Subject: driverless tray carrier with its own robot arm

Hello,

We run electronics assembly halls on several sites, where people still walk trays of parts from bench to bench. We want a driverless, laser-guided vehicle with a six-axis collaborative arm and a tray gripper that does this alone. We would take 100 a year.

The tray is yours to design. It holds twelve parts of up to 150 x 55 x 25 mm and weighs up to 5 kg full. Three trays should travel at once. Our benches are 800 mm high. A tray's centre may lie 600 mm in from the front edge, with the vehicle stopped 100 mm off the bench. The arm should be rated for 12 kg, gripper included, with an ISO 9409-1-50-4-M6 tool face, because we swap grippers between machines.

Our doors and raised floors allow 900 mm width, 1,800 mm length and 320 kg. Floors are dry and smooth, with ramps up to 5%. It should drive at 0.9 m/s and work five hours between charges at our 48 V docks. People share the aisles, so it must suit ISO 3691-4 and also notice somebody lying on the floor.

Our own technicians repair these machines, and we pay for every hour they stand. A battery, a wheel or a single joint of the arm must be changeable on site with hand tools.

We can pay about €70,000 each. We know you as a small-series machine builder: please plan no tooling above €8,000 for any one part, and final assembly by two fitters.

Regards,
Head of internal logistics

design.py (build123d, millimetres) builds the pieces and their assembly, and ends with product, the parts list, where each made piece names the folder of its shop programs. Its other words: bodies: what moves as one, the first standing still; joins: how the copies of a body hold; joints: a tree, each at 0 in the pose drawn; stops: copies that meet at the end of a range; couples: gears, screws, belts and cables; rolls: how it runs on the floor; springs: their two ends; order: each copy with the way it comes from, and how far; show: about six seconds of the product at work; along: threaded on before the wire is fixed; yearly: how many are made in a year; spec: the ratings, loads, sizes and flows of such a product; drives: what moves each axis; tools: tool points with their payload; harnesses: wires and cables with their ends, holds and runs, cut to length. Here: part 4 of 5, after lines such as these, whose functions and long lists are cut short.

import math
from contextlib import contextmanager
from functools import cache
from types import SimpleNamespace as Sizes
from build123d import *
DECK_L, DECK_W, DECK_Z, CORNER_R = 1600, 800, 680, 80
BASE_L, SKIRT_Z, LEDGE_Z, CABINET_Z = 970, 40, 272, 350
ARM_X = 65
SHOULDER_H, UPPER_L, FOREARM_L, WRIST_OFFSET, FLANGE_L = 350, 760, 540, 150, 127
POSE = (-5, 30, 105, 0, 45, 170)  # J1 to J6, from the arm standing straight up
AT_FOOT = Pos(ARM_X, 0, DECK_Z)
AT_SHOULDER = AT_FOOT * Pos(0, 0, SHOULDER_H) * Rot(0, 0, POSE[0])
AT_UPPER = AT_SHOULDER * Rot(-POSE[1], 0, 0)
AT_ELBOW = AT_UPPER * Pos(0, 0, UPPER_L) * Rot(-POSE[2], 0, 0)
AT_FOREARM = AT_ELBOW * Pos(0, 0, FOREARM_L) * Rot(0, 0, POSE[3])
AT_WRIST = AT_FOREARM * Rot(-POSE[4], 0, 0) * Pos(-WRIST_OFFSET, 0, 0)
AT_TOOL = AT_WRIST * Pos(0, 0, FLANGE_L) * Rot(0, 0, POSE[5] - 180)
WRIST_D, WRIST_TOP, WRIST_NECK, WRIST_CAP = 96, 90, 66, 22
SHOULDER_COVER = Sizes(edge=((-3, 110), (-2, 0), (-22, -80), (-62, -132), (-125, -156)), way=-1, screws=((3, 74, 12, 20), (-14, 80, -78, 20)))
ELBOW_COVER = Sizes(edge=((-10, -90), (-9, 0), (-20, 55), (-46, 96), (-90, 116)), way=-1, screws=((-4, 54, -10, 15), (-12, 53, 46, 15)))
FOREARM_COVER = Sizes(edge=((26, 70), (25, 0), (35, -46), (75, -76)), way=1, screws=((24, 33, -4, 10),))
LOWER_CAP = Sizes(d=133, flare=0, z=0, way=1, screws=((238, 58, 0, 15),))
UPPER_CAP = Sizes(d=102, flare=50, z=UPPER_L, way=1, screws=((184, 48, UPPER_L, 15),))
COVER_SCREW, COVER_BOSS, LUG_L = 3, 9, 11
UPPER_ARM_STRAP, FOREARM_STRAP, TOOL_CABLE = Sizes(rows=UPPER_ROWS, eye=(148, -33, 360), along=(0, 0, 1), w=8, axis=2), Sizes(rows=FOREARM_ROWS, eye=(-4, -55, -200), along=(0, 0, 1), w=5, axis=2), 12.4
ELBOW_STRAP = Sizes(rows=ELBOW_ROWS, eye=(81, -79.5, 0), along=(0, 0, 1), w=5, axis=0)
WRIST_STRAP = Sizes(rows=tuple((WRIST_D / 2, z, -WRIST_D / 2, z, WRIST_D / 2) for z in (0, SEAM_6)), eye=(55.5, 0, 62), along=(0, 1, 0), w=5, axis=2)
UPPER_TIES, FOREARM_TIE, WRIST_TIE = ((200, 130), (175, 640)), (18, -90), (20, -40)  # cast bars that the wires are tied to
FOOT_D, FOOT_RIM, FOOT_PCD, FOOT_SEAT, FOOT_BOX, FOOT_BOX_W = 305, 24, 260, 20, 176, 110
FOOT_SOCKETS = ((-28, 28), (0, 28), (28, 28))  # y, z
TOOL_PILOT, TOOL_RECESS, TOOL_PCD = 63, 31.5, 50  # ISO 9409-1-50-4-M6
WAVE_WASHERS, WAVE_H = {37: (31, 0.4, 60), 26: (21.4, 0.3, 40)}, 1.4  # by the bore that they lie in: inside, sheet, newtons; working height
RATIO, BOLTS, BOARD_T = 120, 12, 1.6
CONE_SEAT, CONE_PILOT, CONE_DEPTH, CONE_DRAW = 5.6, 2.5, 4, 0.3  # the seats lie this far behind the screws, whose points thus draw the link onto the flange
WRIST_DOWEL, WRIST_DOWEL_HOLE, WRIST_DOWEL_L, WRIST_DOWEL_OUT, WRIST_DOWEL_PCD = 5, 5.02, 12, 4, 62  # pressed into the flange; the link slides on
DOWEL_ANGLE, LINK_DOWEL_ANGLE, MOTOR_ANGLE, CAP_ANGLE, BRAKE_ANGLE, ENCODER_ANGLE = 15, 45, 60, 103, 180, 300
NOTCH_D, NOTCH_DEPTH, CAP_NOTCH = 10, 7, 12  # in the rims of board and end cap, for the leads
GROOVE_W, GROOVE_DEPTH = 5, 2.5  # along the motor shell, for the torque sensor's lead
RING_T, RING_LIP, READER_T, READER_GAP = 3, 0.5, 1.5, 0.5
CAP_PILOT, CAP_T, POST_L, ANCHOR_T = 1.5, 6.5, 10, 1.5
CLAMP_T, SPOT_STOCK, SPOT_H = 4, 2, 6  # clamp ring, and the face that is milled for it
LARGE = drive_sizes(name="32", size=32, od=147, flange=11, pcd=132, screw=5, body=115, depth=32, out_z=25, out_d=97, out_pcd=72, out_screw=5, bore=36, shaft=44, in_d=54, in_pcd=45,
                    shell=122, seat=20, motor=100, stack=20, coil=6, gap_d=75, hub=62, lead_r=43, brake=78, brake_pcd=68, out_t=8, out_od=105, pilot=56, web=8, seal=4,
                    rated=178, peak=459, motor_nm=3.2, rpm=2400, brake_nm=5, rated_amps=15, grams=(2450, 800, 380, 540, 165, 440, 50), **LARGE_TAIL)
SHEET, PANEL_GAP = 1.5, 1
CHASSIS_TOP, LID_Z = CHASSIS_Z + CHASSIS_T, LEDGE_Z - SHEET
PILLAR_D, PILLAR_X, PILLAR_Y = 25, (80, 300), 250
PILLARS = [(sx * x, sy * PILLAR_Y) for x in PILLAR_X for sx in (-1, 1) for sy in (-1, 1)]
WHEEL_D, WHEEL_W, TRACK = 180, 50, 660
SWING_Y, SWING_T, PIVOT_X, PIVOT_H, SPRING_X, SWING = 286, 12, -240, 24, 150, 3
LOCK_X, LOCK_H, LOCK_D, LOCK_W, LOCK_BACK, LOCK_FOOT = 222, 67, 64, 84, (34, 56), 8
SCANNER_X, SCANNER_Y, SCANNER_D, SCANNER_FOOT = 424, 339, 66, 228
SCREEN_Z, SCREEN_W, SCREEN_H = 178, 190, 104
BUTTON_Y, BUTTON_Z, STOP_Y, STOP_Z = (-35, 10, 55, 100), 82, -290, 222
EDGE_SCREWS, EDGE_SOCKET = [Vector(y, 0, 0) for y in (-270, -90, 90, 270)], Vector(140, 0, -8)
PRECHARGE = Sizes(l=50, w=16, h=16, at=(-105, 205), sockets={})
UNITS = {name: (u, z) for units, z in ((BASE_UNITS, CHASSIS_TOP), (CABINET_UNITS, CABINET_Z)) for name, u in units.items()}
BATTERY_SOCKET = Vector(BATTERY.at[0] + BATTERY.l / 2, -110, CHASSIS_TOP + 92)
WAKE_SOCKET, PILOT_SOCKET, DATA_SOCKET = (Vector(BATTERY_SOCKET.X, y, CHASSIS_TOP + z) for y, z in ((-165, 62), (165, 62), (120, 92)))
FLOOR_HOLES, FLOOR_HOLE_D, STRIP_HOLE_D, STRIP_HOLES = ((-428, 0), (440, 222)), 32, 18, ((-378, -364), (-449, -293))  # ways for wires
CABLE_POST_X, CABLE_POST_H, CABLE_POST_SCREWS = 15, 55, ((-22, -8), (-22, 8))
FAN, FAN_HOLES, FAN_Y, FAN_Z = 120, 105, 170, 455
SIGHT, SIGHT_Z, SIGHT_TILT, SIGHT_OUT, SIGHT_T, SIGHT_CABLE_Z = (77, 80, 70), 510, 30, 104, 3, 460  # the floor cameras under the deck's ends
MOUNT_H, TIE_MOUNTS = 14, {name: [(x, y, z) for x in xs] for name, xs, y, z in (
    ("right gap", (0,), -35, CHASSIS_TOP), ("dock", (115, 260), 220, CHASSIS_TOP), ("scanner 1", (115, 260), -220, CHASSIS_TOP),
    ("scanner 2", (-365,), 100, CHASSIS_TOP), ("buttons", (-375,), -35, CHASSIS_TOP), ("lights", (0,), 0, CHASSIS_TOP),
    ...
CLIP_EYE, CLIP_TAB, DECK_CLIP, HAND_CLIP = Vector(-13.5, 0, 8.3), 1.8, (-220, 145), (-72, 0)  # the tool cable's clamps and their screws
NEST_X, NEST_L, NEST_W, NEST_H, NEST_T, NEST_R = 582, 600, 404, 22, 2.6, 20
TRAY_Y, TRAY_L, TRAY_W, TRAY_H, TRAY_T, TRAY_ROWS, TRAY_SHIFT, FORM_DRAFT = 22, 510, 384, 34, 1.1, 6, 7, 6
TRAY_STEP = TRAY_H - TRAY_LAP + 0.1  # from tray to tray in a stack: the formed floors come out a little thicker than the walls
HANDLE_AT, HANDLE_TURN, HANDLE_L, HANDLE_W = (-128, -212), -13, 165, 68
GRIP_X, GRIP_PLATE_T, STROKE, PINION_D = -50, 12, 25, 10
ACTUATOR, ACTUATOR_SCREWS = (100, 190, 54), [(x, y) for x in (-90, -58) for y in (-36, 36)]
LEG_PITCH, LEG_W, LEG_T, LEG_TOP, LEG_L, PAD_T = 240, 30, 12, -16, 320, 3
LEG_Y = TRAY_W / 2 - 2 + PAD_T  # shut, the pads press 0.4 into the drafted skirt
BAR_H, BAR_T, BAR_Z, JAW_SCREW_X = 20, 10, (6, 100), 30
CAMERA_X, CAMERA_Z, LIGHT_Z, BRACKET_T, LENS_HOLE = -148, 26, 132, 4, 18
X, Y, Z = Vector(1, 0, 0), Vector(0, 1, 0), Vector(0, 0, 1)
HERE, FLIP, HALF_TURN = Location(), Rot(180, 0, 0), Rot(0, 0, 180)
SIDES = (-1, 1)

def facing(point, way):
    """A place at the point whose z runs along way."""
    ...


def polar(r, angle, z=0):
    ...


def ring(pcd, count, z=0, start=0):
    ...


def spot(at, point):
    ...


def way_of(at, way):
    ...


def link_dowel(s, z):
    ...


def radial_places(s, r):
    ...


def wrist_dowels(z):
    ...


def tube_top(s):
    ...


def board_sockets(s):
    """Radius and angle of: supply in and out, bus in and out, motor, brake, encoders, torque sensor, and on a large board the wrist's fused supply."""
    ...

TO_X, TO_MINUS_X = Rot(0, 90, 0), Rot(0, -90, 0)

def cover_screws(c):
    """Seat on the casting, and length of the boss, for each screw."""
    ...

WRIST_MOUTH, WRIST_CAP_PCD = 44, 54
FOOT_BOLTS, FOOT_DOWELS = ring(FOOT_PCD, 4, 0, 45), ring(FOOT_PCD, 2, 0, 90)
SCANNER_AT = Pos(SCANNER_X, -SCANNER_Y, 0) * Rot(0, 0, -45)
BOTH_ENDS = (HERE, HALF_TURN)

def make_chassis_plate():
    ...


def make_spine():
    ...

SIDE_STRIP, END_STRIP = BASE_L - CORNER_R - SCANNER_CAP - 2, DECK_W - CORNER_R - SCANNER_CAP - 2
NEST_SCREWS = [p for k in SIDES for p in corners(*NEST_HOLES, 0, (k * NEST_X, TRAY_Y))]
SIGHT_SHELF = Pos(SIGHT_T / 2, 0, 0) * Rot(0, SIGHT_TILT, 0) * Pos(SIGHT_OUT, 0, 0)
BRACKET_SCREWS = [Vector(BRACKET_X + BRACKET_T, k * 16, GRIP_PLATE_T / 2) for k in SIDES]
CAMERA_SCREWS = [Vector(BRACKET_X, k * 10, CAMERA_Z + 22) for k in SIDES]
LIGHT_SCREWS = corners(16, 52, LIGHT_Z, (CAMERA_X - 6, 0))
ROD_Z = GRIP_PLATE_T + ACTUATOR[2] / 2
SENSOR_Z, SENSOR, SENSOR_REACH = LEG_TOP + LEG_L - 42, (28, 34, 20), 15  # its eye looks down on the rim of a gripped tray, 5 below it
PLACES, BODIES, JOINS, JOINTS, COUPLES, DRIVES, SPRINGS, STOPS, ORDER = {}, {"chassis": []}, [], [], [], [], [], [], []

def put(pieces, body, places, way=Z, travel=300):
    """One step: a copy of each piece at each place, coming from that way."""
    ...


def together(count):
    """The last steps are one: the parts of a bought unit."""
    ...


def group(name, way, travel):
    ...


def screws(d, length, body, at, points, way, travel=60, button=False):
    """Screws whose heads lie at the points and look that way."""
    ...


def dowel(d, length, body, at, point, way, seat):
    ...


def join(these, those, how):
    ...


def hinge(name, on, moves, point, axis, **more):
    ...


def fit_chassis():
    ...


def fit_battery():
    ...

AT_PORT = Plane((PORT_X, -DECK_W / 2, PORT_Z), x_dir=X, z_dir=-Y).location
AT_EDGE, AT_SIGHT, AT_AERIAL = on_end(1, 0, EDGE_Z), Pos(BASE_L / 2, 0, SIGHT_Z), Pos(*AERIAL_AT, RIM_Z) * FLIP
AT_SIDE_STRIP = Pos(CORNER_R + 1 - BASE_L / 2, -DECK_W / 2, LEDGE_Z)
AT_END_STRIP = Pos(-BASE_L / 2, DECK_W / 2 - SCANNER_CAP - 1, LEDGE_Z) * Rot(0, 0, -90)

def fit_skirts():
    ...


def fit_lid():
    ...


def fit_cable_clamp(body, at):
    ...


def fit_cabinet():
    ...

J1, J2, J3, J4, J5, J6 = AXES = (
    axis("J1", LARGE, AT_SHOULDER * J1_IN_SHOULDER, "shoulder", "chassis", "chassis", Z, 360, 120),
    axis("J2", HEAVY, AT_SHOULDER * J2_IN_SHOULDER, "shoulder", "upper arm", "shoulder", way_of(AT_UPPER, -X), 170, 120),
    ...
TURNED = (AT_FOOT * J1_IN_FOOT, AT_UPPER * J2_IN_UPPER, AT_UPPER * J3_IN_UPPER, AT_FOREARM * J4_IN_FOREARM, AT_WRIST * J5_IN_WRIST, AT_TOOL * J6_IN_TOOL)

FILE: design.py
def fit_tail(j):
    """End cap and board."""
    s, at, out = j.s, j.at, j.out
    with group(f"{j.name} end cap", -out, 60):
        cap = put(f"{s.kind} end cap", j.housing, at * Pos(0, 0, 0 if s.radial else s.cap_z - LARGE.cap_z))
        outer, _ = fit_bearing(s.tube_bearing, j.housing, j.output, at * Pos(0, 0, s.cap_floor - s.cap_seat_w), out)
        join(outer, cap, "glue")  # retaining compound
    screws(s.small, s.cap_screw, j.housing, at, ring(s.board_pcd, 3, s.board_z + POST_L, CAP_ANGLE), -Z)
    put(f"Standoff M{s.small}x{POST_L}", j.housing, [at * Pos(p) * FLIP for p in ring(s.board_pcd, 3, s.board_z + POST_L)], -out, 60)
    join(put("Gap pad", j.housing, [at * Rot(0, 0, angle) * Pos(0.38 * s.board, 0, s.cap_z) * FLIP for angle in s.bridges], -out, 40), cap, "glue")
    j.board = put(f"{s.kind} drive board", j.housing, at * Pos(0, 0, s.board_z) * FLIP, -out, 40)
    heads = ring(s.board_pcd, 3, s.board_z - BOARD_T)
    if j is not J6:
        put(f"Standoff M{s.small}x{POST_L}", j.housing, at * Pos(heads[0]) * FLIP, -out, 40)
        j.anchor = put(f"{s.kind} wire anchor", j.housing, at * Pos(0, 0, heads[0].Z - POST_L) * FLIP, -out, 40)
        heads[0] -= Z * (POST_L + ANCHOR_T)
    screws(s.small, 6, j.housing, at, heads, -Z)


def fit_bearing(number, housing, shaft, at, way):
    rings = put(f"Bearing outer {number}", housing, at, way, 100), put(f"Bearing inner {number}", shaft, at)
    together(2)
    return rings


def fit_drive(j, casting):
    """Builds a joint's cartridge and screws it into its casting."""
    s, at, out, n, rotor, index = j.s, j.at, j.out, j.s.name, f"{j.name} rotor", AXES.index(j)
    turned = TURNED[index]
    dowel(s.screw, 4 * s.screw, j.housing, at, polar(s.pcd / 2, DOWEL_ANGLE, -s.collar - 1.6 * s.screw), Z, casting)
    with group(f"{j.name} drive", out, 200):
        j.shell = put(f"Motor shell {n}", j.housing, at)
        put(f"Wave washer {s.bearing}", j.housing, at * Pos(0, 0, s.washer_z), out, 100)  # the reducer locates the rotor; the tail bearing floats on this
        _, inner = fit_bearing(s.rotor_bearing, j.housing, rotor, at * Pos(0, 0, s.washer_z + WAVE_H), out)
        j.stator = put(f"Stator {n}", j.housing, at, out, 100)
        with group(f"{j.name} gear", out, 130):
            gear, output, cam = put(f"Reducer housing {n}", j.housing, at), put(f"Reducer output {n}", j.output, turned), put(f"Wave generator {n}", rotor, at)
            j.sensor = put(f"Torque sensor {n}", j.housing, at)
            together(4)
            shaft = put(f"Rotor shaft {n}", rotor, at, -out, 40)
            screws(s.in_screw, s.hub_l + 5, rotor, at, ring(s.in_pcd, 6, s.hub_end), -Z, 80)
            magnets = put(f"Magnet ring {n}", rotor, at, -out, 80)
        j.brake, disc = put(f"Brake body {n}", j.housing, at, -out, 60), put(f"Brake disc {n}", rotor, at)
        together(2)
        screws(s.small, 16 if s.radial else 25, j.housing, at, ring(s.brake_pcd, 3, s.brake_z, 30), -Z)
        motor_ring = put(f"Encoder ring {s.tail}", rotor, at * Pos(0, 0, s.shaft_end - RING_LIP), -out, 40)
        j.reader = put(f"Encoder reader {s.brake_pcd}", j.housing, at * Pos(0, 0, 0 if s.radial else s.brake_z - LARGE.brake_z), -out, 40)
        screws(s.small, 10, j.housing, at, ring(s.brake_pcd, 3, s.reader_z - READER_T, 90), -Z)
        with group(f"{j.name} output", out, 190):
            flange = put(f"Output flange {s.size}", j.output, turned)
            tube = put(f"Cable tube {n}", j.output, turned, -out, 30)
        if s.radial:
            screws(s.out_screw, 12, j.output, turned, ring(s.out_pcd, BOLTS, s.link_z - 5), Z)  # class 12.9: they hold 145 N m
            for p in wrist_dowels(s.link_z + WRIST_DOWEL_OUT - WRIST_DOWEL_L):
                dowel(WRIST_DOWEL, WRIST_DOWEL_L, j.output, turned, p, Z, flange)
        else:
            dowel(s.out_screw, 4 * s.out_screw, j.output, turned, link_dowel(s, s.out_z - s.out_screw), Z, flange)
        output_ring = put(f"Encoder ring {s.tube_seat}", j.output, turned * Pos(0, 0, s.ring_z - RING_T), -out, 40)
        fit_tail(j)
    screws(s.screw, {6: 30, 5: 25, 4: 25, 3: 16}[s.screw], j.housing, at, ring(s.pcd, BOLTS, s.flange), Z)
    if s.radial:
        put("Wear ring", j.housing, at, out, 50)  # floats between the two links
    join(put(f"Lip seal {n}", j.housing, at, out, 50), gear, "press")
    join(inner, shaft, "press")
    join(flange, tube, "press")
    join(j.stator, j.shell, "glue")  # retaining compound
    join([magnets, motor_ring], shaft, "glue")
    join(output_ring, tube, "glue")
    moves = j.output if j.parent == j.housing else j.housing
    hinge(j.name, j.parent, moves, at.position, j.turn, range=[-j.limit - POSE[index], j.limit - POSE[index]])
    hinge(rotor, j.housing, rotor, at.position, j.turn if moves == j.output else -j.turn)
    COUPLES.append({"follows": rotor, "drive": j.name, "ratio": -RATIO, "between": [cam, output], "unit": True})
    DRIVES.append({"joint": j.name, "by": [j.stator, magnets], "rated": s.rated, "peak": s.peak, "speed": j.speed, "brake": True})


def screw_link(j):
    s, turned = j.s, TURNED[AXES.index(j)]
    if s.radial:
        for at in radial_places(s, (s.out_od - CONE_SEAT) / 2 + CONE_DRAW):  # crosswise to 4 N m: together they clamp the faces with about 16 kN
            put("Set screw", j.output, turned * at, way_of(turned * at, Z), 30)
    else:
        put(f"Clamp ring {s.size}", j.output, turned * Pos(0, 0, s.link_z + s.web), way_of(turned, Z), 160)
        screws(s.out_screw, 5 * s.out_screw + 5, j.output, turned, ring(s.out_pcd, BOLTS, s.link_z + s.web + CLAMP_T), Z, 160)  # class 12.9: 10 kN on an M5, 14 kN on an M6


FOOT_PLUGS = [AT_FOOT * facing((3 - FOOT_BOX, y, z), -X) for y, z in FOOT_SOCKETS]
STRAPS = (("Upper arm", "Upper arm-1", AT_UPPER, UPPER_ARM_STRAP), ("Elbow", "Elbow housing-1", AT_ELBOW, ELBOW_STRAP),
          ("Forearm", "Forearm-1", AT_FOREARM, FOREARM_STRAP), ("Wrist", "Wrist housing-1", AT_WRIST, WRIST_STRAP))
AT_CAP = AT_WRIST * Pos(0, 0, -WRIST_TOP) * FLIP


def fit_arm():
    with group("shoulder module", Z, 100):
        housing = put("Shoulder housing", "shoulder", AT_SHOULDER)
        fit_drive(J1, housing)
        fit_drive(J2, housing)
        put("Foot", "chassis", AT_FOOT, -Z, 80)
        screw_link(J1)
        put("Panel socket", "chassis", FOOT_PLUGS, -X, 40)
    for p in FOOT_BOLTS:
        bolt = screws(10, 45, "chassis", AT_FOOT * Pos(0, 0, FOOT_SEAT), [p], Z)
        ORDER[-1] = {"put": [bolt], "path": [Z * 100, p * 2]}
    put("Upper arm", "upper arm", AT_UPPER, J2.out, 100)
    screw_link(J2)
    with group("elbow module", -J3.out, 100):
        housing = put("Elbow housing", "elbow", AT_ELBOW)
        fit_drive(J3, housing)
        fit_drive(J4, housing)
    screw_link(J3)
    forearm = put("Forearm", "forearm", AT_FOREARM, J4.out, 80)
    screw_link(J4)
    fit_drive(J5, forearm)
    housing = put("Wrist housing", "wrist", AT_WRIST, J5.out, 80)
    screw_link(J5)
    fit_drive(J6, housing)
    flange = put("Tool flange", "tool", AT_TOOL, J6.out, 80)
    screw_link(J6)
    dowel(6, 12, "tool", AT_TOOL, polar(TOOL_PCD / 2, 0, -7), Z, flange)
    with group("wrist cap", -J6.out, 60):
        cap = put("Wrist cap", "wrist", AT_CAP)
        join(put("Key pad", "wrist", AT_CAP * Pos(0, 0, WRIST_CAP - 3), -J6.out, 30), cap, "glue")
    screws(COVER_SCREW, 20, "wrist", AT_CAP, ring(WRIST_CAP_PCD, 3, 15), Z)
    for name, body, at, c in (("Shoulder cover", "shoulder", AT_SHOULDER, SHOULDER_COVER), ("Lower link cap", "upper arm", AT_UPPER, LOWER_CAP), ("Upper link cap", "upper arm", AT_UPPER, UPPER_CAP),
                              ("Elbow cover", "elbow", AT_ELBOW, ELBOW_COVER), ("Forearm cover", "forearm", AT_FOREARM, FOREARM_COVER)):
        with group(name.lower(), way_of(at, X * c.way), 130):
            lid = put(name, body, at)
            join(put(f"{name} gasket", body, at, way_of(at, X * -c.way), 60), lid, "glue")
        screws(COVER_SCREW, {20: 25, 15: 20, 10: 16}[c.screws[0][3]], body, at, [p + X * c.way * boss for p, boss in cover_screws(c)], X * c.way, 110)
    for link, casting, at, _ in STRAPS:
        strap = put(f"{link} strap", link.lower(), at)
        join(strap, casting, "tie")
        ORDER[-1] = {"put": [strap], "in_place": "tied"}


AT_GRIPPER = AT_TOOL * Pos(GRIP_X, 0, 0)
AT_HAND_CLIP, AT_DECK_CLIP = AT_TOOL * Pos(*HAND_CLIP, 0) * Rot(0, 180, 0), Pos(*DECK_CLIP, DECK_Z) * Rot(0, 0, 90)


def fit_gripper():
    down, sole = J6.out, LEG_TOP + LEG_L
    put("Gripper plate", "tool", AT_TOOL, down, 40)
    screws(6, 16, "tool", AT_TOOL, ring(TOOL_PCD, 4, GRIP_PLATE_T - 6.5, 45), Z)
    with group("gripper", down, 100):
        case = put("Gripper actuator", "tool", AT_GRIPPER)
        jaws = [put("Gripper jaw", f"jaw {n}", AT_GRIPPER * end) for n, end in enumerate(BOTH_ENDS, 1)]
        pinion = put("Gripper pinion", "pinion", AT_GRIPPER)
        together(4)
        for n, end in enumerate(BOTH_ENDS, 1):
            at, jaw = AT_GRIPPER * end, f"jaw {n}"
            out, legs = way_of(at, Y), [at * Pos(k * LEG_PITCH / 2, LEG_Y, 0) for k in SIDES]
            put("Gripper bar", jaw, at * Pos(0, LEG_Y - BAR_T / 2, BAR_Z[0]), out, 40)
            screws(5, 20, jaw, at, [(k * JAW_SCREW_X, LEG_Y, BAR_Z[0]) for k in SIDES], Y)
            copies = put("Gripper leg", jaw, legs, out, 40)
            put("Gripper bar", jaw, at * Pos(0, LEG_Y - BAR_T / 2, BAR_Z[1]), down, 250)
            for leg, name in zip(legs, copies):
                screws(5, 20, jaw, leg, [(x, LEG_T, z) for x in (-7, 7) for z in BAR_Z], Y)
                join(put("Grip pad", jaw, leg * Pos(0, 0, sole - 13) * Rot(90, 0, 0), -out, 20), name, "glue")
                put("Tray hook", jaw, leg * Pos(0, 0, sole), down, 30)
                screws(4, 8, jaw, leg, [(x, LEG_T / 2, sole + 2) for x in (-8, 8)], Z, button=True)
            inward = X * (3 - 2 * n)
            eye = legs[n - 1] * Plane(inward * (LEG_W + SENSOR[2]) / 2 + Vector(0, LEG_T / 2, SENSOR_Z), x_dir=Y, z_dir=X).location
            put("Tray sensor", jaw, eye, way_of(at, inward), 40)
            screws(3, 25, jaw, eye, [(0, k * 10, inward.X * SENSOR[2] / 2) for k in SIDES], Z * inward.X)
            JOINTS.append({"name": jaw, "type": "slide", "on": "tool", "moves": jaw, "at": spot(at, (0, 0, ROD_Z)), "axis": out, "range": [0, STROKE]})
    screws(5, 20, "tool", AT_TOOL, ACTUATOR_SCREWS, -Z, 200)
    fit_cable_clamp("tool", AT_HAND_CLIP)
    fit_cable_clamp("chassis", AT_DECK_CLIP)
    with group("camera", way_of(AT_TOOL, -X), 120):
        put("Camera bracket", "tool", AT_TOOL)
        put("Camera", "tool", AT_TOOL, way_of(AT_TOOL, -X), 80)
        screws(3, 10, "tool", AT_TOOL * Pos(BRACKET_T, 0, 0), CAMERA_SCREWS, X)
        put("Ring light", "tool", AT_TOOL, down, 40)
        screws(3, 10, "tool", AT_TOOL * Pos(0, 0, -BRACKET_T), LIGHT_SCREWS, -Z, 140)
    screws(4, 10, "tool", AT_TOOL * Pos(-BRACKET_T, 0, 0), BRACKET_SCREWS, -X, 80)
    hinge("pinion", "tool", "pinion", AT_GRIPPER.position, down)
    COUPLES.append({"follows": "pinion", "drive": "jaw 1", "ratio": 360 / (math.pi * PINION_D), "between": [pinion, jaws[0]], "unit": True})
    COUPLES.append({"follows": "jaw 2", "drive": "pinion", "ratio": math.pi * PINION_D / 360, "between": [jaws[1], pinion], "unit": True})
    DRIVES.append({"joint": "jaw 1", "by": [case, pinion], "rated": 140, "peak": 200, "speed": 50, "brake": True})


TOP_TRAY, LIFT = Vector(-NEST_X, TRAY_Y, DECK_Z + NEST_T + TRAY_STEP), 90
AT_HANDLE = Pos(*HANDLE_AT, DECK_Z + HANDLE_W / 2) * Rot(0, 0, HANDLE_TURN)


def fit_deck():
    for k, side in enumerate(SIDES):
        door = put("Door", "chassis", Pos(0, side * DECK_W / 2, 0) * Rot(0, 0, side * 90), Y * side, 60)
        join(door, [f"Door magnet-{2 * k + n}" for n in (1, 2, 5, 6)], "magnet")
    nests = put("Nest", "chassis", [Pos(end * NEST_X, 0, DECK_Z) for end in SIDES], Z, 60)
    screws(6, 12, "chassis", Pos(0, 0, DECK_Z + NEST_T), NEST_SCREWS, Z)
    for nest, end in zip(nests, SIDES):
        join(put("Tray", "chassis", Pos(end * NEST_X, TRAY_Y, DECK_Z + NEST_T), Z, 60), nest, "rests")
    put("Tray", "top tray", Pos(TOP_TRAY) * HALF_TURN, Z, 60)
    JOINTS.append({"name": "tray", "type": "turn-slide", "on": "chassis", "moves": "top tray", "at": Vector(ARM_X, 0, TOP_TRAY.Z), "axis": Z, "range": {"slide": [0, LIFT], "turn": [-90, 0]},
                   "after": {"tray.slide": LIFT}, "loose": True})
    handle = put("Stop handle", "chassis", AT_HANDLE, Z, 80)
    put("Handle collar", "chassis", AT_HANDLE * TO_MINUS_X)
    put("Handle button", "chassis", AT_HANDLE * TO_MINUS_X * Pos(0, 0, 14))
    together(3)
    join(handle, "Deck-1", "rests")


fit_chassis()
fit_lid()
fit_cabinet()
fit_battery()
fit_skirts()
fit_arm()
fit_gripper()
fit_deck()


# ---------------------------------------------------------------- wiring but for the cables on the deck and along the arm
# 48 V, 30 A: battery > power board X1. The first push button switches the pack on and off at its management board.
# The shrouded charging socket (X6) and the dock contacts (X7) join it through 20 A fuses; a diode keeps the bare contacts dead.
# 48 V for the drives: X2 > two contactors in series > X4, 20 A, to the wheel driver, and X5, 20 A, to the arm controller, which draws up to 30 A for the second that a move starts in.
# The first contactor closes first; the first safety relay then lays the resistor across the second for a second and opens again, so each contactor isolates by itself.
# 48 V for the arm's logic, never switched: X14, 5 A > arm controller > 2 A, third wire of the bus (AUX) > each board and the key pad.
# 48 V for the arm's brakes, 0.8 A: from that 2 A fuse > both contacts of the second safety relay > fourth wire of the bus (SAFE) > each coil > the board's transistor, which its processor reads back.
# The battery reports charge, temperature and warnings to the computer by CAN, and starts the dock's charger through the pilot contact.
# 24 V, 10 A, never switched: X8 > converter > X3 > fused outlets X9 to X13 and X15: screen, safety unit, computer, fans, router, the wheel driver's logic and brakes.
# Wheel motors, their brakes and encoders: wheel driver, by a motor loom and an encoder cable each. It frees the swing locks together with the brakes, and passes their switches on to the safety unit.
# Joint motors, brakes, encoders and torque sensors: sockets J5 to J8 of the joint's own drive board. The wrist hangs on J9 of the elbow's board, behind 6.3 A.
# Stop buttons (two channels each), the other push buttons, scanners, floor cameras, safety edge and light strips: safety unit; the stop handle reaches it through the arm controller.
# At a stop the drives brake. Half a second later it opens the brakes' relay, whatever the boards do, and a tenth after that both contactors and both of the wheel driver's torque channels.
# It reads the feedback contacts of contactors and relays before each reset. After a stop it closes the brakes' relay only while the enabling switch is held; a wrist key then frees one joint.
# The fourth push button frees the wheels. The router has an aerial under each end of the deck.
# Gripper, ring light and tray sensors hang on the tool cable (24 V, 2 A). The camera has its own Ethernet cable with power from the computer; the scanners send theirs to the router.
HARNESSES, ASLANT, RELAY_TAIL = [], (Y + Z).normalized(), 175
CUT_LENGTHS = {  # free length from each end or hold to the next
    "Battery lead": [520, 245, 260], "Contactor loop": [135, 62, 120], "Contactor link": [135], "Precharge lead 1": [140, 175], "Precharge lead 2": [105], "Wheel supply": [130], "Wheel logic": [305],
    "Converter supply": [135], "Converter output": [170], "Charging lead": [320, 180], "Dock lead": [240, 145, 160, 152, 218, 150, 475], "Arm supply": [335, 250], "Logic supply": [405, 245],
    "Computer supply": [445], "Router supply": [445], "Safety supply": [145], "Screen supply": [210], "Fan loom": [585, 375, 200, 400], "Motor loom, right": [225], "Encoder cable, right": [190],
    "Motor loom, left": [225], "Encoder cable, left": [190], "Side light lead 1": [80], "End light lead 1": [80], "Panel loom": [235, 215, 170, 185], "Side light lead 2": [80],
    "End light lead 2": [80], "Dock loom": [315, 305, 370, 215, 170, 185, 360], "Button loom": [170, 150, 95, 55, 50, 90, 235, 200, 215, 240, 170], "Scanner cable 1": [300, 275, 147, 255],
    "Scanner cable 2": [400, 275], "Scanner link 1": [690, 245, 150], "Scanner link 2": [595, 145], "Wheel stop cable": [275], "Wheel bus": [405], "Safety link": [440], "Computer link": [345],
    "Screen link": [575], "Arm link": [365], "Arm stop cable": [360, 260], "Contactor coil 1": [380], "Contactor coil 2": [415], "J1 motor lead": [115], "J1 brake lead": [55],
    "J1 encoder lead": [55], "J1 torque lead": [145], "J2 motor lead": [110], "J2 brake lead": [55], "J2 encoder lead": [55], "J2 torque lead": [160], "J3 motor lead": [110],
    "J3 brake lead": [55], "J3 encoder lead": [55], "J3 torque lead": [135], "J4 motor lead": [90], "J4 brake lead": [55], "J4 encoder lead": [55], "J4 torque lead": [115],
    "J5 motor lead": [90], "J5 brake lead": [55], "J5 encoder lead": [55], "J5 torque lead": [115], "J6 motor lead": [90], "J6 brake lead": [55], "J6 encoder lead": [55],
    "J6 torque lead": [115], "J2 supply": [170], "J4 supply": [160], "J2 bus": [195], "J4 bus": [150], "Foot trunk": [240, 255, 530, 56, 52], "Upper arm trunk": [56, 52, 360, 560, 330, 56, 52],
    "Forearm trunk": [24, 38, 340, 100, 100], "Wrist trunk": [24, 38, 200, 180, 190], "Key pad lead": [125, 120, 22], "Foot socket lead 1": [375], "Foot socket lead 2": [385],
    "Foot socket lead 3": [515], "Handle cable": [640], "Tool cable": [80, 75, 190, 1580, 650, 605, 520, 830, 46, 290, 245], "Ring light cable": [110], "Sensor cable 1": [270, 125],
    "Sensor cable 2": [270, 125], "Dock pilot lead": [375], "Lock lead, right": [275, 180], "Lock lead, left": [275, 180], "Relay coils 1": [525], "Relay coils 2": [505],
    "Battery data": [720, 240, 235], "Floor camera cable 1": [510, 375, 345], "Floor camera cable 2": [475, 215], "Aerial lead 1": [300, 290, 540, 135], "Aerial lead 2": [740, 135],
}


def harness(name, after, ends, runs, wires=(), holds=None, cables=(), **style):
    """Each run lists its ends and holds by name, and the points that it is led through."""
    lengths, laid = iter(CUT_LENGTHS.get(name, ())), []
    for run in runs:
        via = [item for stop in run[:-1] for item in ([stop, next(lengths, 0)] if isinstance(stop, str) else [Vector(stop)])] + [run[-1]]
        laid.append({"via": via, **style})
    HARNESSES.append({"name": name, "after": after, "ends": ends, "holds": holds or {}, "runs": laid, "wires": list(wires), "cables": list(cables)})


def cable(name, after, kind, d, a, b, *via, holds=None, amps=0.3, **style):
    harness(name, after, {"a": a, "b": b}, [["a", *via, "b"]], holds=holds, cables=[{"kind": kind, "d": d, "from": "a", "to": "b", "amps": amps}], **style)


def strands(nets, a, b, size, colours, amps, first=1):
    """A wire for each net; its pins count from first at end a, and from 1 at end b."""
    return [[net, f"{a}.{first + k}", f"{b}.{1 + k}", f"{size} {colour}", amps] for k, (net, colour) in enumerate(zip(nets.split(), colours.split()))]


def pair(name, after, nets, size, amps, a, b, *via, holds=None, colours="black red"):
    harness(name, after, {"a": a, "b": b}, [["a", *via, "b"]], strands(nets, "a", "b", size, colours, amps), holds)


def on_board(board, ref, **more):
    return {"board": board, "ref": ref, **({"keyed": "in and out lie in parallel: either way is right"} if ref in ("J1", "J2", "J3", "J4") else {}), **more}


def outlet(ref):
    return on_board("Power board-1", ref, keyed="by label")


def end_on(copy, by, at, out, row=None, **more):
    return {"on": copy, "by": by, "at": Vector(at), "out": out, **({"row": row} if row else {}), **more}


def plug(unit, socket, n=1):
    u, z = UNITS[f"{unit}-{n}"]
    kind, x, y = u.sockets[socket]
    return end_on(f"{unit}-{n}", kind, (u.at[0] + x, u.at[1] + y, z + u.h), Z, X, keyed="by label")


def stud(unit, k, out=-Y, height=0):
    u, z = UNITS[unit]
    return end_on(unit, "ring M6", Vector(*u.at, z + u.h + height) + X * u.studs[k], out, Z)


def tie(copy, at, along):
    return {"tie": copy, "at": Vector(at), "along": along}


def mounts(name, along=X, lift=4):
    """The ties of a harness on its adhesive mounts: t1, t2 and so on."""
    every = [p for row in TIE_MOUNTS.values() for p in row]
    return {f"t{n}": tie(f"Tie mount-{every.index(p) + 1}", Vector(p) + Z * (MOUNT_H + lift), along) for n, p in enumerate(TIE_MOUNTS[name], 1)}


def pillar(x, y, side):
    return tie(f"Pillar-{PILLARS.index((x, y)) + 1}", (x + side * (PILLAR_D / 2 + 3.5), y, 190), Z)


def beside(x, y, z, d):
    """A tie on a pillar's inner side, for a bundle that hangs from pillar to pillar."""
    return tie(f"Pillar-{PILLARS.index((x, y)) + 1}", (x, y - math.copysign(PILLAR_D + d, y) / 2, z), Vector(1, 0, 1 if x > 100 else -1).normalized())


def wire_power():
    early, late = "Power board-1", "Router-1"
    pair("Battery lead", early, "GND BAT", "6 mm2 silicone", 30, outlet("X1"), end_on("Battery-1", "SB50", BATTERY_SOCKET, X, Y, after="Hexagon bolt-1"),
         (-238, 0, 200), (-190, -14, 232), (-60, -120, 232), (25, -222, 228), "t1", (190, -218, 170), "t2", (350, -226, 215), (405, -200, 212), (415, -135, 205),
         holds={"t1": beside(80, -250, 200, 12), "t2": beside(300, -250, 195, 12)})
    harness("Contactor loop", early, {"a": outlet("X2"), "s1": stud("Contactor-1", 0), "s2": stud("Contactor-2", 0)},
            [["a", (-212, 6, 178), (-212, 40, 192), "y"], ["y", "s1"], ["y", (-165, 100, 190), (-128, 100, 178), "s2"]],
            [["BAT", "a.1", "s1.1", "6 mm2 silicone red", 30], ["DRIVES", "a.2", "s2.1", "6 mm2 silicone orange", 30]], {"y": {"at": Vector(-198, 72, 186), "along": Y}})
    harness("Contactor link", early, {"a": stud("Contactor-1", 1, Y), "b": stud("Contactor-2", 1, Y)}, [["a", (-148, 185, 178), (-100, 185, 178), "b"]], strands("MIDDLE", "a", "b", "6 mm2 silicone", "red", 30))
    left, right = (end_on("Precharge resistor-1", "lead", Vector(*PRECHARGE.at, CHASSIS_TOP + PRECHARGE.h / 2) + X * side * PRECHARGE.l / 2, X * side) for side in SIDES)
    harness("Precharge lead 1", early, {"a": left, "r": plug("Safety relay", "load"), "b": stud("Contactor-2", 0, -X, 2)},
            [["a", (-150, 212, 135), (-153, 240, 190), "r"], ["r", (-150, 235, 205), (-142, 165, 200), "b"]],
            [["PRECHARGE", "a.1", "r.1", "AWG14 silicone orange", 1], ["DRIVES", "r.2", "b.1", "AWG14 silicone orange", 1]])
    harness("Precharge lead 2", early, {"a": right, "b": stud("Contactor-2", 1, X, 2)}, [["a", (-67, 180, 136), (-67, 150, 166), "b"]], strands("MIDDLE", "a", "b", "AWG14 silicone", "orange", 1))
    pair("Wheel supply", early, "GND WHEELS", "AWG12 silicone", 12, outlet("X4"), plug("Wheel driver", "supply"), (-192, -37, 185), (-145, -28, 200))
    pair("Wheel logic", early, "GND BRAKES", "AWG20", 1, outlet("X15"), plug("Wheel driver", "logic"), (-268, 30, 205), (-120, 12, 222))
    pair("Converter supply", early, "GND CONVERTER", "AWG18", 5, outlet("X8"), plug("Converter", "in"), (-243, 45, 175), (-243, 105, 190))
    pair("Converter output", early, "GND +24V", "AWG16", 8, outlet("X3"), plug("Converter", "out"), (-297, 6, 170), (-302, 40, 180), (-302, 105, 190))
    pair("Charging lead", late, "GND PORT", "AWG12 silicone", 16, outlet("X6"), end_on("Charge port-1", "screw", spot(AT_PORT, (0, 0, -26)), Y, X, pitch=16), (-222, -48, 195), (-215, -150, 205), "t1",
         holds=mounts("port", Y, 5))
    harness("Dock lead", late, {"a": outlet("X7"), "s1": stud("Charge diode-1", 0), "s2": stud("Charge diode-1", 1),
                                "b": end_on("Charge contacts-1", "screw", (BASE_L / 2 - SHEET - 12, 0, BUTTON_Z), -X, Y, pitch=12)},
            [["a", (-222, 50, 205), (-215, 180, 205), "y"], ["y", (-205, 280, 150), "s1"], ["y", (-190, 290, 178), "s2"],
             ["y", (-150, 232, 222), "p", (0, 226, 175), (60, 218, 155), "t1", "t2", (400, 222, 140), (*FLOOR_HOLES[1], 110), (432, 185, 80), (420, 50, 80), "b"]],
            [["GND", "a.1", "b.1", "AWG12 silicone black", 16], ["DOCK", "a.2", "s1.1", "AWG12 silicone red", 16], ["CONTACT", "s2.1", "b.2", "AWG12 silicone red", 16]],
            {**mounts("dock", lift=5), "p": beside(-80, 250, 215, 9.2), "y": {"at": Vector(-212, 215, 190), "along": Y}})
    pair("Dock pilot lead", late, "PILOT", "AWG22", 0.05, end_on("Charge contacts-1", "screw", (BASE_L / 2 - SHEET - 12, 30, BUTTON_Z + 10), -X, Y),
         end_on("Battery-1", "Mini-Fit 1x2", PILOT_SOCKET, X, Y, after="Hexagon bolt-1"), (450, 60, 92), (448, 200, 90), (446, 216, 110), (420, 190, 165), colours="white")
    pair("Arm supply", late, "GND ARM", "AWG12 silicone", 20, outlet("X5"), plug("Arm controller", "supply"), (-196, 34, 220), (-160, 25, 310), (-120, 25, 372), "t1", (40, 48, 420), (65, 46, 505), holds=mounts("arm", lift=5))
    pair("Logic supply", late, "GND LOGIC", "AWG20", 2.5, outlet("X14"), plug("Arm controller", "logic"), (-238, -34, 210), (-180, -10, 268), (-160, 40, 365), "t1", (40, 75, 420), (65, 75, 500), holds=mounts("logic", lift=3))
    pair("Computer supply", late, "GND COMPUTER", "AWG20", 1.5, outlet("X11"), plug("Computer", "supply"), (-268, -34, 200), (-205, -25, 262), (-205, -30, 360), (-255, -90, 450))
    pair("Router supply", late, "GND ROUTER", "AWG22", 0.3, outlet("X13"), plug("Router", "supply"), (-285, 30, 210), (-203, 30, 268), (-205, 32, 360), (-250, 110, 420))
    pair("Safety supply", early, "GND SAFETY", "AWG20", 2, outlet("X10"), plug("Safety unit", "supply"), (-290, -45, 180), (-280, -105, 195))
    pair("Screen supply", late, "GND SCREEN", "AWG22", 0.3, outlet("X9"), end_on("Screen-1", "pluggable 3.81 2", (28 - BASE_L / 2, -50, SCREEN_Z), X, Y), (-325, -40, 200), (-380, -48, 215))
    fans = {f"f{n}": end_on(f"Fan-{n}", "JST VH 2", (BASE_L / 2 - SHEET - 25, y - FAN / 2 + 8, FAN_Z - 40), -X, Y) for n, y in enumerate((-FAN_Y, FAN_Y), 1)}
    harness("Fan loom", late, {"a": outlet("X12"), **fans}, [["a", (-305, 22, 220), (-210, 14, 268), (-190, 30, 375), (-100, 170, 362), "t1", "t2", (400, 150, 380), "f2"], ["f2", (420, 60, 385), (420, -160, 385), "f1"]],
            strands("GND FANS", "a", "f2", "AWG22", "black red", 0.25) + strands("GND FANS", "f2", "f1", "AWG22", "black red", 0.13), mounts("fans", lift=2))

def wire_signals():
    early, late = "Power board-1", "Router-1"
    for n, (side, name) in enumerate(zip(SIDES, ("right", "left")), 1):
        top, motor = WHEEL_D / 2 + 30, f"Wheel drive-{n}"
        harness(f"Motor loom, {name}", early, {"a": plug("Wheel driver", f"{name} motor"), "b": end_on(motor, "lead", (0, side * 135, top), Z, Y, pitch=3)}, [["a", (-100, side * 76, 205), (-30, side * 125, 195), "b"]],
                [[net, f"a.{k}", f"b.{k}", size, amps] for k, (net, size, amps) in enumerate((("U", "AWG16 silicone brown", 8), ("V", "AWG16 silicone black", 8), ("W", "AWG16 silicone grey", 8),
                                                                                            ("BRAKE+", "AWG22 silicone red", 0.3), ("BRAKE-", "AWG22 silicone blue", 0.3)), 1)])
        cable(f"Encoder cable, {name}", early, "8x0.08 screened cable", 4, plug("Wheel driver", f"{name} encoder"), end_on(motor, "lead", (0, side * 88, top), Z), (-70, side * 52, 200), (-15, side * 80, 185))
        coil = end_on(f"Swing lock-{n}", "lead", (LOCK_X, side * (SWING_Y - LOCK_W / 2), CHASSIS_TOP + LOCK_H), Y * -side, X, pitch=2)
        harness(f"Lock lead, {name}", early, {"a": plug("Wheel driver", f"{name} lock"), "b": coil}, [["a", (-70, side * 90, 195), (30, side * 215, 205), "t", (150, side * 222, 170), (210, side * 215, 180), "b"]],
                strands("LOCK+ LOCK- TEST SHUT", "a", "b", "AWG22", "red blue white yellow", 0.6), {"t": beside(80, side * 250, 184, 4)}, cover="sleeve")
    looms = (("Panel loom", "panel", -1, [(-330, -135, 200), (-345, -200, 150)], {}),
             ("Dock loom", "dock", 1, [(-150, -112, 228), (-50, -25, 200), "t1", (50, 70, 160), (58, 205, 160), "v", (110, 222, 228), (240, 216, 165), (300, 222, 140)], {**mounts("lights"), "v": pillar(80, 250, -1)}))
    for n, (name, socket, end, way, holds) in enumerate(looms, 1):
        turn = BOTH_ENDS[n - 1]
        ends = {"a": plug("Safety unit", socket), "stop": end_on(f"Stop button-{n}", "screw", (end * (BASE_L / 2 - 42), -end * STOP_Y, STOP_Z), X * -end, Y, pitch=4)}
        for kind, at, x, hole, out, row in (("Side", AT_SIDE_STRIP, 50, STRIP_HOLES[0], X, Y), ("End", AT_END_STRIP, END_STRIP - 50, STRIP_HOLES[1], Y, X)):
            strip, tail, joint = f"{kind} LED strip-{n}", f"{kind} light lead {n}", spot(turn, Vector(*hole, LID_Z - 45) + Vector(24, 24))
            pair(tail, strip, "GND LIGHT", "AWG22", 0.3, end_on(strip, "solder", spot(turn * at, (x, 36, 2)), out * end, row, pitch=3), {"by": "Mini-Fit 1x2", "at": joint, "out": Z, "row": X, "mates": f"{name}.{kind}"},
                 spot(turn, (*hole, LID_Z)))
            ends[kind] = {"by": "Mini-Fit 1x2", "at": joint, "out": -Z, "row": X, "mates": f"{tail}.b"}
        runs = [["a", *way, "t"], ["t", (end * 345, end * 250, 240), (end * 390, end * 300, 200), "stop"],
                ["t", (end * 325, end * 280, 225), (end * 345, end * 320, 180), "Side"], ["t", (end * 350, end * 240, 225), (end * 405, end * 258, 180), "End"]]
        wires = [*strands("STOP1A STOP1B STOP2A STOP2B", "a", "stop", "AWG22", "yellow yellow orange orange", 0.1),
                 *strands("GND LIGHT", "a", "Side", "AWG22", "black blue", 0.3, 5), *strands("GND LIGHT", "a", "End", "AWG22", "black blue", 0.3, 7)]
        if end > 0:
            ends["edge"] = end_on("Safety edge-1", "M8 4", spot(AT_EDGE, EDGE_SOCKET), -X)
            runs.append(["t", (325, 245, 150), (410, 230, 150), (444, 229, 112), (436, 215, 62), (415, 165, 54), "edge"])
            wires += strands("EDGE1A EDGE1B EDGE2A EDGE2B", "a", "edge", "AWG24", "brown white blue black", 0.05, 9)
        harness(name, late, ends, runs, wires, {"t": pillar(end * 300, end * 250, end), **holds}, cover="braid")
    keys = {f"k{n}": end_on(f"Push button-{n}", "spade 2.8", (26 - BASE_L / 2, y, BUTTON_Z), X, Z, pitch=7) for n, y in enumerate(BUTTON_Y, 1)}
    harness("Button loom", late, {"a": plug("Safety unit", "buttons"), **keys, "b": end_on("Battery-1", "Micro-Fit 1x2", WAKE_SOCKET, X, Y, after="Hexagon bolt-1")},
            [["a", (-315, -112, 195), (-345, -70, 140), "t1", (-418, -10, 135), (*FLOOR_HOLES[0], 110), (-415, 20, 92), "y"], *(["y", key] for key in keys),
             ["t1", (-345, -60, 125), (-325, -190, 125), "w1", "w2", (-40, -215, 178), (30, -232, 190), "w3", (190, -230, 152), "w4", (365, -222, 182), (380, -185, 175), "b"]],
            strands("WAKE RETURN", "b", "k1", "AWG24", "violet grey", 0.05) + [w for n in (2, 3, 4) for w in strands(f"KEY{n} COMMON", "a", f"k{n}", "AWG24", "white grey", 0.05, 2 * n - 1)],
            {**mounts("buttons"), **dict(zip(("w1", "w2"), mounts("wake", lift=2).values())), "w3": beside(80, -250, 168, 3.5), "w4": beside(300, -250, 168, 3.5),
             "y": {"at": Vector(-408, 35, 70), "along": -Z}})
    for n, (end, way, holds) in enumerate(((HERE, [(-155, -140, 232), (-60, -50, 185), "u", (58, -75, 130), (62, -185, 130), "t1", "t2", (350, -215, 170)], {"u": mounts("right gap")["t1"], **mounts("scanner 1")}),
                                           (HALF_TURN, [(-280, -140, 250), (-360, -60, 220), (-365, 60, 125), "t1", (-355, 210, 190)], mounts("scanner 2", Y))), 1):
        at = end * SCANNER_AT
        cable(f"Scanner cable {n}", "@scanner 2", "8x0.14 cable", 5, plug("Safety unit", f"scanner {n}"), end_on(f"Scanner-{n}", "lead", spot(at, (-34, 0, SCANNER_FOOT + 18)), way_of(at, -X)), *way, holds=holds)
    patch = ("Cat6 slim patch cable", 3.8)
    for n, (end, way, holds) in enumerate(((HERE, [(-190, 140, 440), (-175, 60, 420), (-150, 0, 340), (-135, -15, 255), (-40, -130, 250), (30, -228, 252), "t1", (190, -225, 205), "t2", (345, -240, 248)],
                                            {"t1": beside(80, -250, 230, 4.5), "t2": beside(300, -250, 230, 4.5)}),
                                           (HALF_TURN, [(-216, 135, 445), (-190, 60, 420), (-185, 40, 330), (-200, 45, 255), (-235, 185, 215), (-268, 230, 210), "t1", (-345, 245, 248)], {"t1": beside(-300, 250, 230, 4.5)})), 1):
        at = end * SCANNER_AT
        cable(f"Scanner link {n}", late, *patch, plug("Router", f"scanner {n}"), end_on(f"Scanner-{n}", "lead", spot(at, (-34, 12, SCANNER_FOOT + 18)), way_of(at, -X)), *way, holds=holds)
    cable("Wheel stop cable", early, "12x0.14 screened twisted-pair cable", 6, plug("Safety unit", "wheels"), plug("Wheel driver", "safety"), (-200, -150, 222), (-110, -50, 222))
    cable("Wheel bus", late, *patch, plug("Wheel driver", "bus"), plug("Computer", "wheels"), (-135, 12, 240), (-150, -30, 340), (-165, -70, 455), (-172, -105, 475))
    cable("Safety link", late, *patch, plug("Safety unit", "link"), plug("Computer", "safety"), (-225, -105, 232), (-180, -42, 270), (-182, -45, 360), (-195, -75, 460), (-200, -108, 475))
    cable("Computer link", late, *patch, plug("Computer", "router"), plug("Router", "computer"), (-230, -95, 480), (-230, 100, 460))
    cable("Screen link", late, *patch, plug("Router", "screen"), end_on("Screen-1", "RJ45", (28 - BASE_L / 2, 20, SCREEN_Z), X, Y), (-205, 105, 445), (-205, 10, 400), (-214, -4, 275), (-300, 0, 245), (-370, 20, 190))
    cable("Arm link", late, *patch, plug("Router", "arm"), plug("Arm controller", "link"), (-150, 135, 470), (40, 112, 525))
    cable("Arm stop cable", late, "4x0.25 cable", 4.6, plug("Safety unit", "arm"), plug("Arm controller", "stop"), (-198, -108, 205), (-158, -42, 262), (-135, -20, 365), "t1", (40, -40, 420), (65, -40, 505), holds=mounts("stop"))
    for n, way in enumerate((((-258, -100, 215), (-250, 80, 222), (-190, 150, 205)), ((-212, -105, 235), (-125, 135, 235))), 1):
        harness(f"Contactor coil {n}", early, {"a": plug("Safety unit", f"coil {n}"), "b": plug("Contactor", "coil", n)}, [["a", *way, "b"]],
                strands(f"GND COIL{n} TEST{n} MIRROR{n}", "a", "b", "AWG22", "black red white yellow", 0.2), cover="sleeve")
    for n, (after, way) in enumerate(((early, ((-250, -110, 235), (-245, 100, 240), (-190, 245, 215))), (late, ((-215, -115, 225), (-170, -35, 265), (-150, -30, 380), (-40, -90, 435)))), 1):
        harness(f"Relay coils {n}", after, {"a": plug("Safety unit", f"relay {n}"), "b": plug("Safety relay", "coils", n)}, [["a", *way, "b"]],
                strands(f"GND RELAY{n}A RELAY{n}B PULSE{n} FEEDBACK{n}", "a", "b", "AWG24", "black red orange white yellow", 0.05), cover="sleeve")
    cable("Battery data", late, "2x2x0.14 screened twisted-pair CAN cable", 4.5, plug("Computer", "battery"), end_on("Battery-1", "Micro-Fit 2x2", DATA_SOCKET, X, Y, after="Hexagon bolt-1"),
          (-280, -100, 475), (-190, 0, 420), (-160, 30, 330), (-130, 55, 245), (20, 222, 240), "t1", (190, 222, 200), "t2", (370, 215, 235), (395, 150, 212),
          holds={"t1": beside(80, 250, 215, 5), "t2": beside(300, 250, 215, 5)}, amps=0.05)
    sights = (((-185, -115, 225), (-150, -35, 265), (-125, -30, 385), (-85, -160, 375), "t1", "t2", (400, -130, 400), (425, -20, 455)), ((-270, -110, 235), (-200, -20, 262), (-215, -5, 380), "t1", (-420, 0, 420)))
    aerials = (([(-150, 205, 440), (-40, 240, 385), "t1", "t2", (415, 245, 430), (440, 240, 580), (510, 225, 622), "t3"], mounts("aerial", lift=2)), ([(-280, 170, 540), (-480, -170, 620), "t3"], {}))
    for n, (end, way, (aerial_way, holds)) in enumerate(zip(BOTH_ENDS, sights, aerials), 1):
        at = end * AT_SIGHT * SIGHT_SHELF
        cable(f"Floor camera cable {n}", "Battery-1", "8x0.14 cable", 5, plug("Safety unit", f"sight {n}"), end_on(f"Floor camera-{n}", "lead", spot(at, (-SIGHT[0] / 2, 0, -SIGHT[2] / 2)), way_of(at, -X)),
              *way, spot(end, (BASE_L / 2 - 5, 0, SIGHT_CABLE_Z)), holds=mounts(f"sight {n}"), amps=0.5)
        cable(f"Aerial lead {n}", "Battery-1", "coax RG316", 2.5, plug("Router", f"aerial {n}"), end_on(f"Aerial-{n}", "lead", spot(end * AT_AERIAL, (0, 0, -14)), Z), *aerial_way, spot(end * AT_AERIAL, (-25, 0, -55)),
              holds={**holds, "t3": mounts(f"aerial {n}", lift=2)["t1"]}, amps=0.05)


def wire_drive(j):
    """The leads of motor, brake, encoders and torque sensor come up through the notches in end cap and board."""
    s, back = j.s, -j.out
    groove, window = s.shell / 2 - GROOVE_DEPTH / 2, s.window[0]
    leads = (("motor", "J5", j.stator, MOTOR_ANGLE, [(s.lead_r, s.stack_end - s.coil), (s.lead_r, s.back_z - 3)], "U V W", "AWG20 PTFE" if s.radial else "AWG14 PTFE", "brown black grey",
              s.rated_amps, 1.4 if s.radial else 2.5, 27 if s.radial else 36),
             ("brake", "J6", j.brake, BRAKE_ANGLE, [(s.brake / 2 - 2, s.brake_z)], "SAFE BRAKE", "AWG26 PTFE", "red blue", 0.15, 1, 16),
             ("encoder", "J7", j.reader, ENCODER_ANGLE, [(s.brake_pcd / 2 - 1, s.reader_z - READER_T / 2)], "GND +3V3 SCK MISO CS1 CS2", "AWG30 PTFE", "black red yellow green white blue", 0.05, 0.75, 16),
             ("torque", "J8", j.sensor, BRAKE_ANGLE, [(s.gap_d / 2, window), (groove - 3, window), (groove, s.window[1] - 3), (groove, s.wall_z), (groove, s.back_z - 2)], "GND +3V3 TORQUE1 TORQUE2",
              "AWG30 PTFE", "black red yellow green", 0.03, 0.75, 16))
    for name, ref, copy, angle, (first, *way), nets, size, colours, amps, pitch, loop in leads:
        at, notch = j.at * Rot(0, 0, angle), s.board / 2 - NOTCH_DEPTH + 3
        start = end_on(copy, "lead", spot(at, (first[0], 0, first[1])), way_of(at, X) if name in ("encoder", "torque") else back, way_of(at, Y), pitch=pitch)
        top = (polar(notch, angle) + polar(*board_sockets(s)[ref])) / 2 + Z * (s.board_z - loop)
        rating = {"amps": 6.5} if s.radial and name == "motor" else {}  # a three-pole Micro-Fit on AWG20
        harness(f"{j.name} {name} lead", j.board, {"a": start, "b": on_board(j.board, ref, fitted_in_place=name in ("motor", "torque"), **rating)},
                [["a", *(spot(at, (r, 0, z)) for r, z in (*way, (notch, s.board_z))), spot(j.at, top), "b"]], strands(nets, "a", "b", size, colours, amps))


def anchor(j):
    return tie(j.anchor, spot(j.at, (0, 0, j.s.board_z - BOARD_T - POST_L - 9)), j.out)


def through(j):
    """Along a joint's cable tube, from the board to the output."""
    return [spot(j.at, (0, 0, z)) for z in (j.s.cap_z, j.s.input_z, tube_top(j.s) + 4)]


def bus(a, b, first=1):
    """The twisted pair, and the logic's supply beside it."""
    cores = [[net, str(first + k), str(1 + k), colour, 0.05] for k, (net, colour) in enumerate((("CANH", "yellow"), ("CANL", "green")))]
    return [["AUX", f"{a}.{first + 2}", f"{b}.3", "AWG24 PTFE orange", 1]], [{"kind": "2x0.08 twisted-pair robot cable", "d": 1.6, "from": a, "to": b, "cores": cores}]


def brake_wire(a, b):
    return [["SAFE", a, f"{b}.4", "AWG24 PTFE violet", 0.8]]


def supply(j, a, b, amps):
    return strands("GND +48V", a, b, "AWG20 PTFE flex" if j.s.radial else "AWG12 PTFE flex", "black red", amps)


def trunk(name, after, source, target, amps, way, holds, tails=((), (), (), ()), brakes="b.4"):
    """Supply and bus from one board to the next; they part at the first and at the last hold, and lie loose between the ties.
    It is crimped and tested on the bench. The far end's contacts go through the hollow shafts bare and click into their housings; an extractor frees them again."""
    ends = {**source, "c": on_board(target.board, "J1", fitted_in_place=True), "d": on_board(target.board, "J3", fitted_in_place=True)}
    stops, (aux, pairs) = [k for k, stop in enumerate(way) if isinstance(stop, str)], bus("b", "d")
    harness(name, after, ends, [["a", *tails[0], way[0]], ["b", *tails[1], way[0]], *(way[i:k + 1] for i, k in zip(stops, stops[1:])), [way[-1], *tails[2], "c"], [way[-1], *tails[3], "d"]],
            supply(target, "a", "c", amps) + aux + brake_wire(brakes, "d"), holds, pairs)


def onward(j):
    return {"a": on_board(j.board, "J2"), "b": on_board(j.board, "J4")}


def wire_arm():
    for j in AXES:
        wire_drive(j)
    harness("J2 supply", "@J2 drive", {"a": on_board(J1.board, "J2"), "b": on_board(J2.board, "J1")}, [["a", "b"]], supply(J2, "a", "b", 20))
    pair("J4 supply", "@J4 drive", "GND WRIST>+48V", "AWG20 PTFE flex", 5, on_board(J3.board, "J9"), on_board(J4.board, "J1"))
    for a, b in ((J1, J2), (J3, J4)):
        aux, pairs = bus("a", "b")
        harness(f"{b.name} bus", f"@{b.name} drive", {"a": on_board(a.board, "J4"), "b": on_board(b.board, "J3")}, [["a", "b"]], aux + brake_wire("a.4", "b"), cables=pairs)
    down = [[(72, y, 500), (52, y, 440), (48, y / 2, 378), (CABLE_POST_X + 14, 0, 362)] for y in (8, -8)]
    trunk("Foot trunk", "@shoulder module", {"a": plug("Arm controller", "arm"), "b": plug("Arm controller", "bus"), "e": plug("Safety relay", "load", 2)}, J1, 20, ["t", (35, 0, 560), *through(J1)[::-1], "u"],
          {"t": tie("Cable post-1", (CABLE_POST_X, 0, CABINET_Z + CABLE_POST_H - 8), Z), "u": anchor(J1)}, [*down, (), ()], "e.2")
    HARNESSES[-1]["runs"].append({"via": ["e", RELAY_TAIL, Vector(32, -65, 425), Vector(36, -25, 368), "t"]})
    HARNESSES[-1]["wires"].append(["AUX", "b.4", "e.1", "AWG24 PTFE orange", 0.8])
    lower, upper = (tie("Upper arm-1", spot(AT_UPPER, (x + 7, 0, z)), way_of(AT_UPPER, ASLANT)) for x, z in UPPER_TIES)
    trunk("Upper arm trunk", "@elbow module", onward(J2), J3, 16, ["t", *through(J2), spot(AT_UPPER, (195, 0, 25)), "lower", "upper", spot(AT_UPPER, (172, 0, UPPER_L - 22)), *through(J3)[::-1], "u"],
          {"t": anchor(J2), "lower": lower, "upper": upper, "u": anchor(J3)})
    HARNESSES[-1]["runs"][3]["cover"] = "braid"
    x, z = FOREARM_TIE
    trunk("Forearm trunk", "@J5 drive", onward(J4), J5, 4, ["t", *through(J4), "u"], {"t": anchor(J4), "u": tie("Forearm-1", spot(AT_FOREARM, (x + 6, 0, z)), way_of(AT_FOREARM, ASLANT))})
    x, z = WRIST_TIE  # J6 is plugged before it goes in: its leads reach out of the housing, and then lie in a turn behind the board
    turns = [[spot(AT_WRIST, polar(r, -50 - 70 * k, -30 + 2 * k + lift)) for k in range(count)] for r, lift, count in ((33, 0, 4), (35, 6, 4))]
    trunk("Wrist trunk", "Wrist housing-1", onward(J5), J6, 2, ["t", *through(J5), spot(AT_WRIST, (20, 0, -22)), "u"],
          {"t": anchor(J5), "u": tie("Wrist housing-1", spot(AT_WRIST, (x + 6, 0, z)), way_of(AT_WRIST * HALF_TURN, ASLANT))}, [(), (), *turns])
    aux, pairs = bus("k", "b", 2)
    harness("Key pad lead", J6.board, {**onward(J6), "k": end_on("Key pad-1", "JST XH 4", spot(AT_CAP, (0, 0, WRIST_CAP - 8)), J6.out, way_of(AT_CAP, X))},
            [["a", spot(AT_WRIST, (-28, -18, -50)), spot(AT_WRIST, (-22, 18, -62)), "y"], ["b", spot(AT_WRIST, (-15, -30, -40)), spot(AT_WRIST, (18, -22, -64)), "y"], ["y", "k"]],
            strands("GND", "k", "a", "AWG22 silicone", "black", 0.05) + aux, {"y": {"at": spot(AT_WRIST, (0, 0, -80)), "along": J6.out}}, pairs)


def wire_outside():
    inside = (("8x0.25 cable", plug("Arm controller", "handle"), [(25, -26, DECK_Z - 15), (60, -52, DECK_Z - 95)]),
              ("8x0.25 cable", plug("Arm controller", "tool"), [(30, 14, DECK_Z - 15), (65, 50, DECK_Z - 95)]),
              ("Cat6 patch cable", plug("Computer", "camera"), [(15, 30, DECK_Z - 15), (5, 35, DECK_Z - 90), (-110, -90, DECK_Z - 150)]))
    for n, (at, (kind, socket, way)) in enumerate(zip(FOOT_PLUGS, inside), 1):
        cable(f"Foot socket lead {n}", "@shoulder module", kind, 5.5, end_on(f"Panel socket-{n}", "lead", spot(at, (0, 0, -10)), X), socket, (-30, at.position.Y, DECK_Z + 10), *way, amps=1.5 if n < 3 else 0.1)
    handle, tool, camera = (end_on(f"Panel socket-{n}", "M12 8", spot(at, (0, 0, 12)), -X, keyed=f"{code}-coded") for n, (at, code) in enumerate(zip(FOOT_PLUGS, "AYX"), 1))
    loop = [(-195, -55), (-198, -120), (-195, -208), (-155, -278), (-35, -302), (70, -312), (118, -295)]
    cable("Handle cable", "Stop handle-1", "8x0.14 cable", 6, handle, end_on("Stop handle-1", "lead", spot(AT_HANDLE, (HANDLE_L + 55, 0, 0)), way_of(AT_HANDLE, X)), *((x, y, DECK_Z + 8) for x, y in loop))
    # The tool cable is clamped to deck and gripper. It stands off foot, elbow and wrist by the slack that J1, J4 and J6 need for their whole travel
    spare = [(-275, 45, 692), (-280, 105, 688), "deck", (-160, 150, 688), (-90, 240, 688), (0, 290, 688), (70, 245, 688), (35, 170, 690), (-50, 118, 725), (-110, 50, 758), (-118, -35, 765)]
    way = [*spare, *(spot(AT_SHOULDER, p) for p in ((-70, -95, -240), (-5, -114, -162), (35, -108, -77), (55, -104, 10))), spot(AT_UPPER, (128, -55, 170)), "Upper",
           *(spot(AT_UPPER, p) for p in ((136, -45, 511), (108, -68, 640), (92, -86, 745), (84, -70, 845), (81, -15, 872))), "Elbow",
           *(spot(AT_ELBOW, p) for p in ((105, -80, 55), (190, -50, 110), (185, -35, 190), (75, -60, 250))), "Forearm",
           *(spot(AT_FOREARM, p) for p in ((5, -58, -120), (15, -60, -30), (0, -58, 55))), spot(AT_WRIST, (80, -75, 62)), "Wrist",
           *(spot(AT_TOOL, p) for p in ((70, 90, -55), (55, 180, -30), (-15, 215, -25), (-80, 160, -22), (-68, 60, -16))), "gripper"]
    holds = {name.split()[0]: {"by": f"{name} strap-1", "at": spot(at, c.eye), "along": way_of(at, c.along)} for name, *_, at, c in STRAPS}
    holds |= {name: {"by": f"P-clip liner-{n}", "at": spot(at, CLIP_EYE), "along": way_of(at, Y)} for n, (name, at) in enumerate((("gripper", AT_HAND_CLIP), ("deck", AT_DECK_CLIP)), 1)}

    def port(x, y, kind="M8 4"):
        return end_on("Gripper actuator-1", kind, spot(AT_GRIPPER, (x, y, GRIP_PLATE_T + ACTUATOR[2])), J6.out, keyed="by label")

    forks = {"foot": {"at": Vector(-232, 24, 702), "along": -X}, "hand": {"at": spot(AT_TOOL, (-62, -45, -16)), "along": way_of(AT_TOOL, -Y)}}
    harness("Tool cable", "@camera", {"a": tool, "b": port(-25, -40, "M12 8"), "c": camera, "d": end_on("Camera-1", "M12 8", spot(AT_TOOL, (CAMERA_X, 0, CAMERA_Z)), -J6.out, keyed="X-coded")},
            [["a", "foot"], ["c", "foot"], ["foot", *way, "hand"], ["hand", *(spot(AT_TOOL, p) for p in ((-90, -85, -10), (-118, -75, 40), (-122, -50, 120), (-98, -42, 142))), "b"],
             ["hand", *(spot(AT_TOOL, p) for p in ((-85, -95, -25), (-135, -90, -45), (-148, -35, -58))), "d"]], holds={**holds, **forks},
            cables=[{"kind": "8x0.25 robot cable", "d": 5.8, "from": "a", "to": "b", "amps": 1.5}, {"kind": "Cat6 screened robot cable", "d": 6, "from": "c", "to": "d", "amps": 0.1}])
    HARNESSES[-1]["runs"][2]["cover"] = "braid"
    cable("Ring light cable", "@camera", "2x0.14 cable", 3, port(-38, 0), end_on("Ring light-1", "lead", spot(AT_TOOL, (CAMERA_X + 41, 0, LIGHT_Z + 12)), way_of(AT_TOOL, X)), spot(AT_TOOL, (-60, 0, 135)))
    for n, end in enumerate(BOTH_ENDS, 1):
        at, x = AT_GRIPPER * end, (2 * n - 3) * (LEG_PITCH / 2 - LEG_W / 2 - 10)
        cable(f"Sensor cable {n}", "@camera", "3x0.14 robot cable", 3, port(0, (3 - 2 * n) * 70), end_on(f"Tray sensor-{n}", "lead", spot(at, (x, LEG_Y + LEG_T / 2, SENSOR_Z - SENSOR[1] / 2)), -J6.out),
              spot(at, (0.2 * x, 100, 135)), spot(at, (0.6 * x, 150, 75)), spot(at, (x, LEG_Y + 5, 80)), "t", holds={"t": tie(f"Gripper leg-{3 * n - 2}", spot(at, (x + (2 * n - 3) * 8.3, LEG_Y + LEG_T / 2, BAR_Z[1] + 25)), J6.out)})


wire_power()
wire_signals()
wire_arm()
wire_outside()


def copies(name, piece):
    return [at * piece for at in PLACES[name]]


if __name__ == "__main__":
    assembly = Compound(children=[
        *copies("Chassis plate", make_chassis_plate()),  # Chassis plate
        *copies("Spine", make_spine()),  # Spine
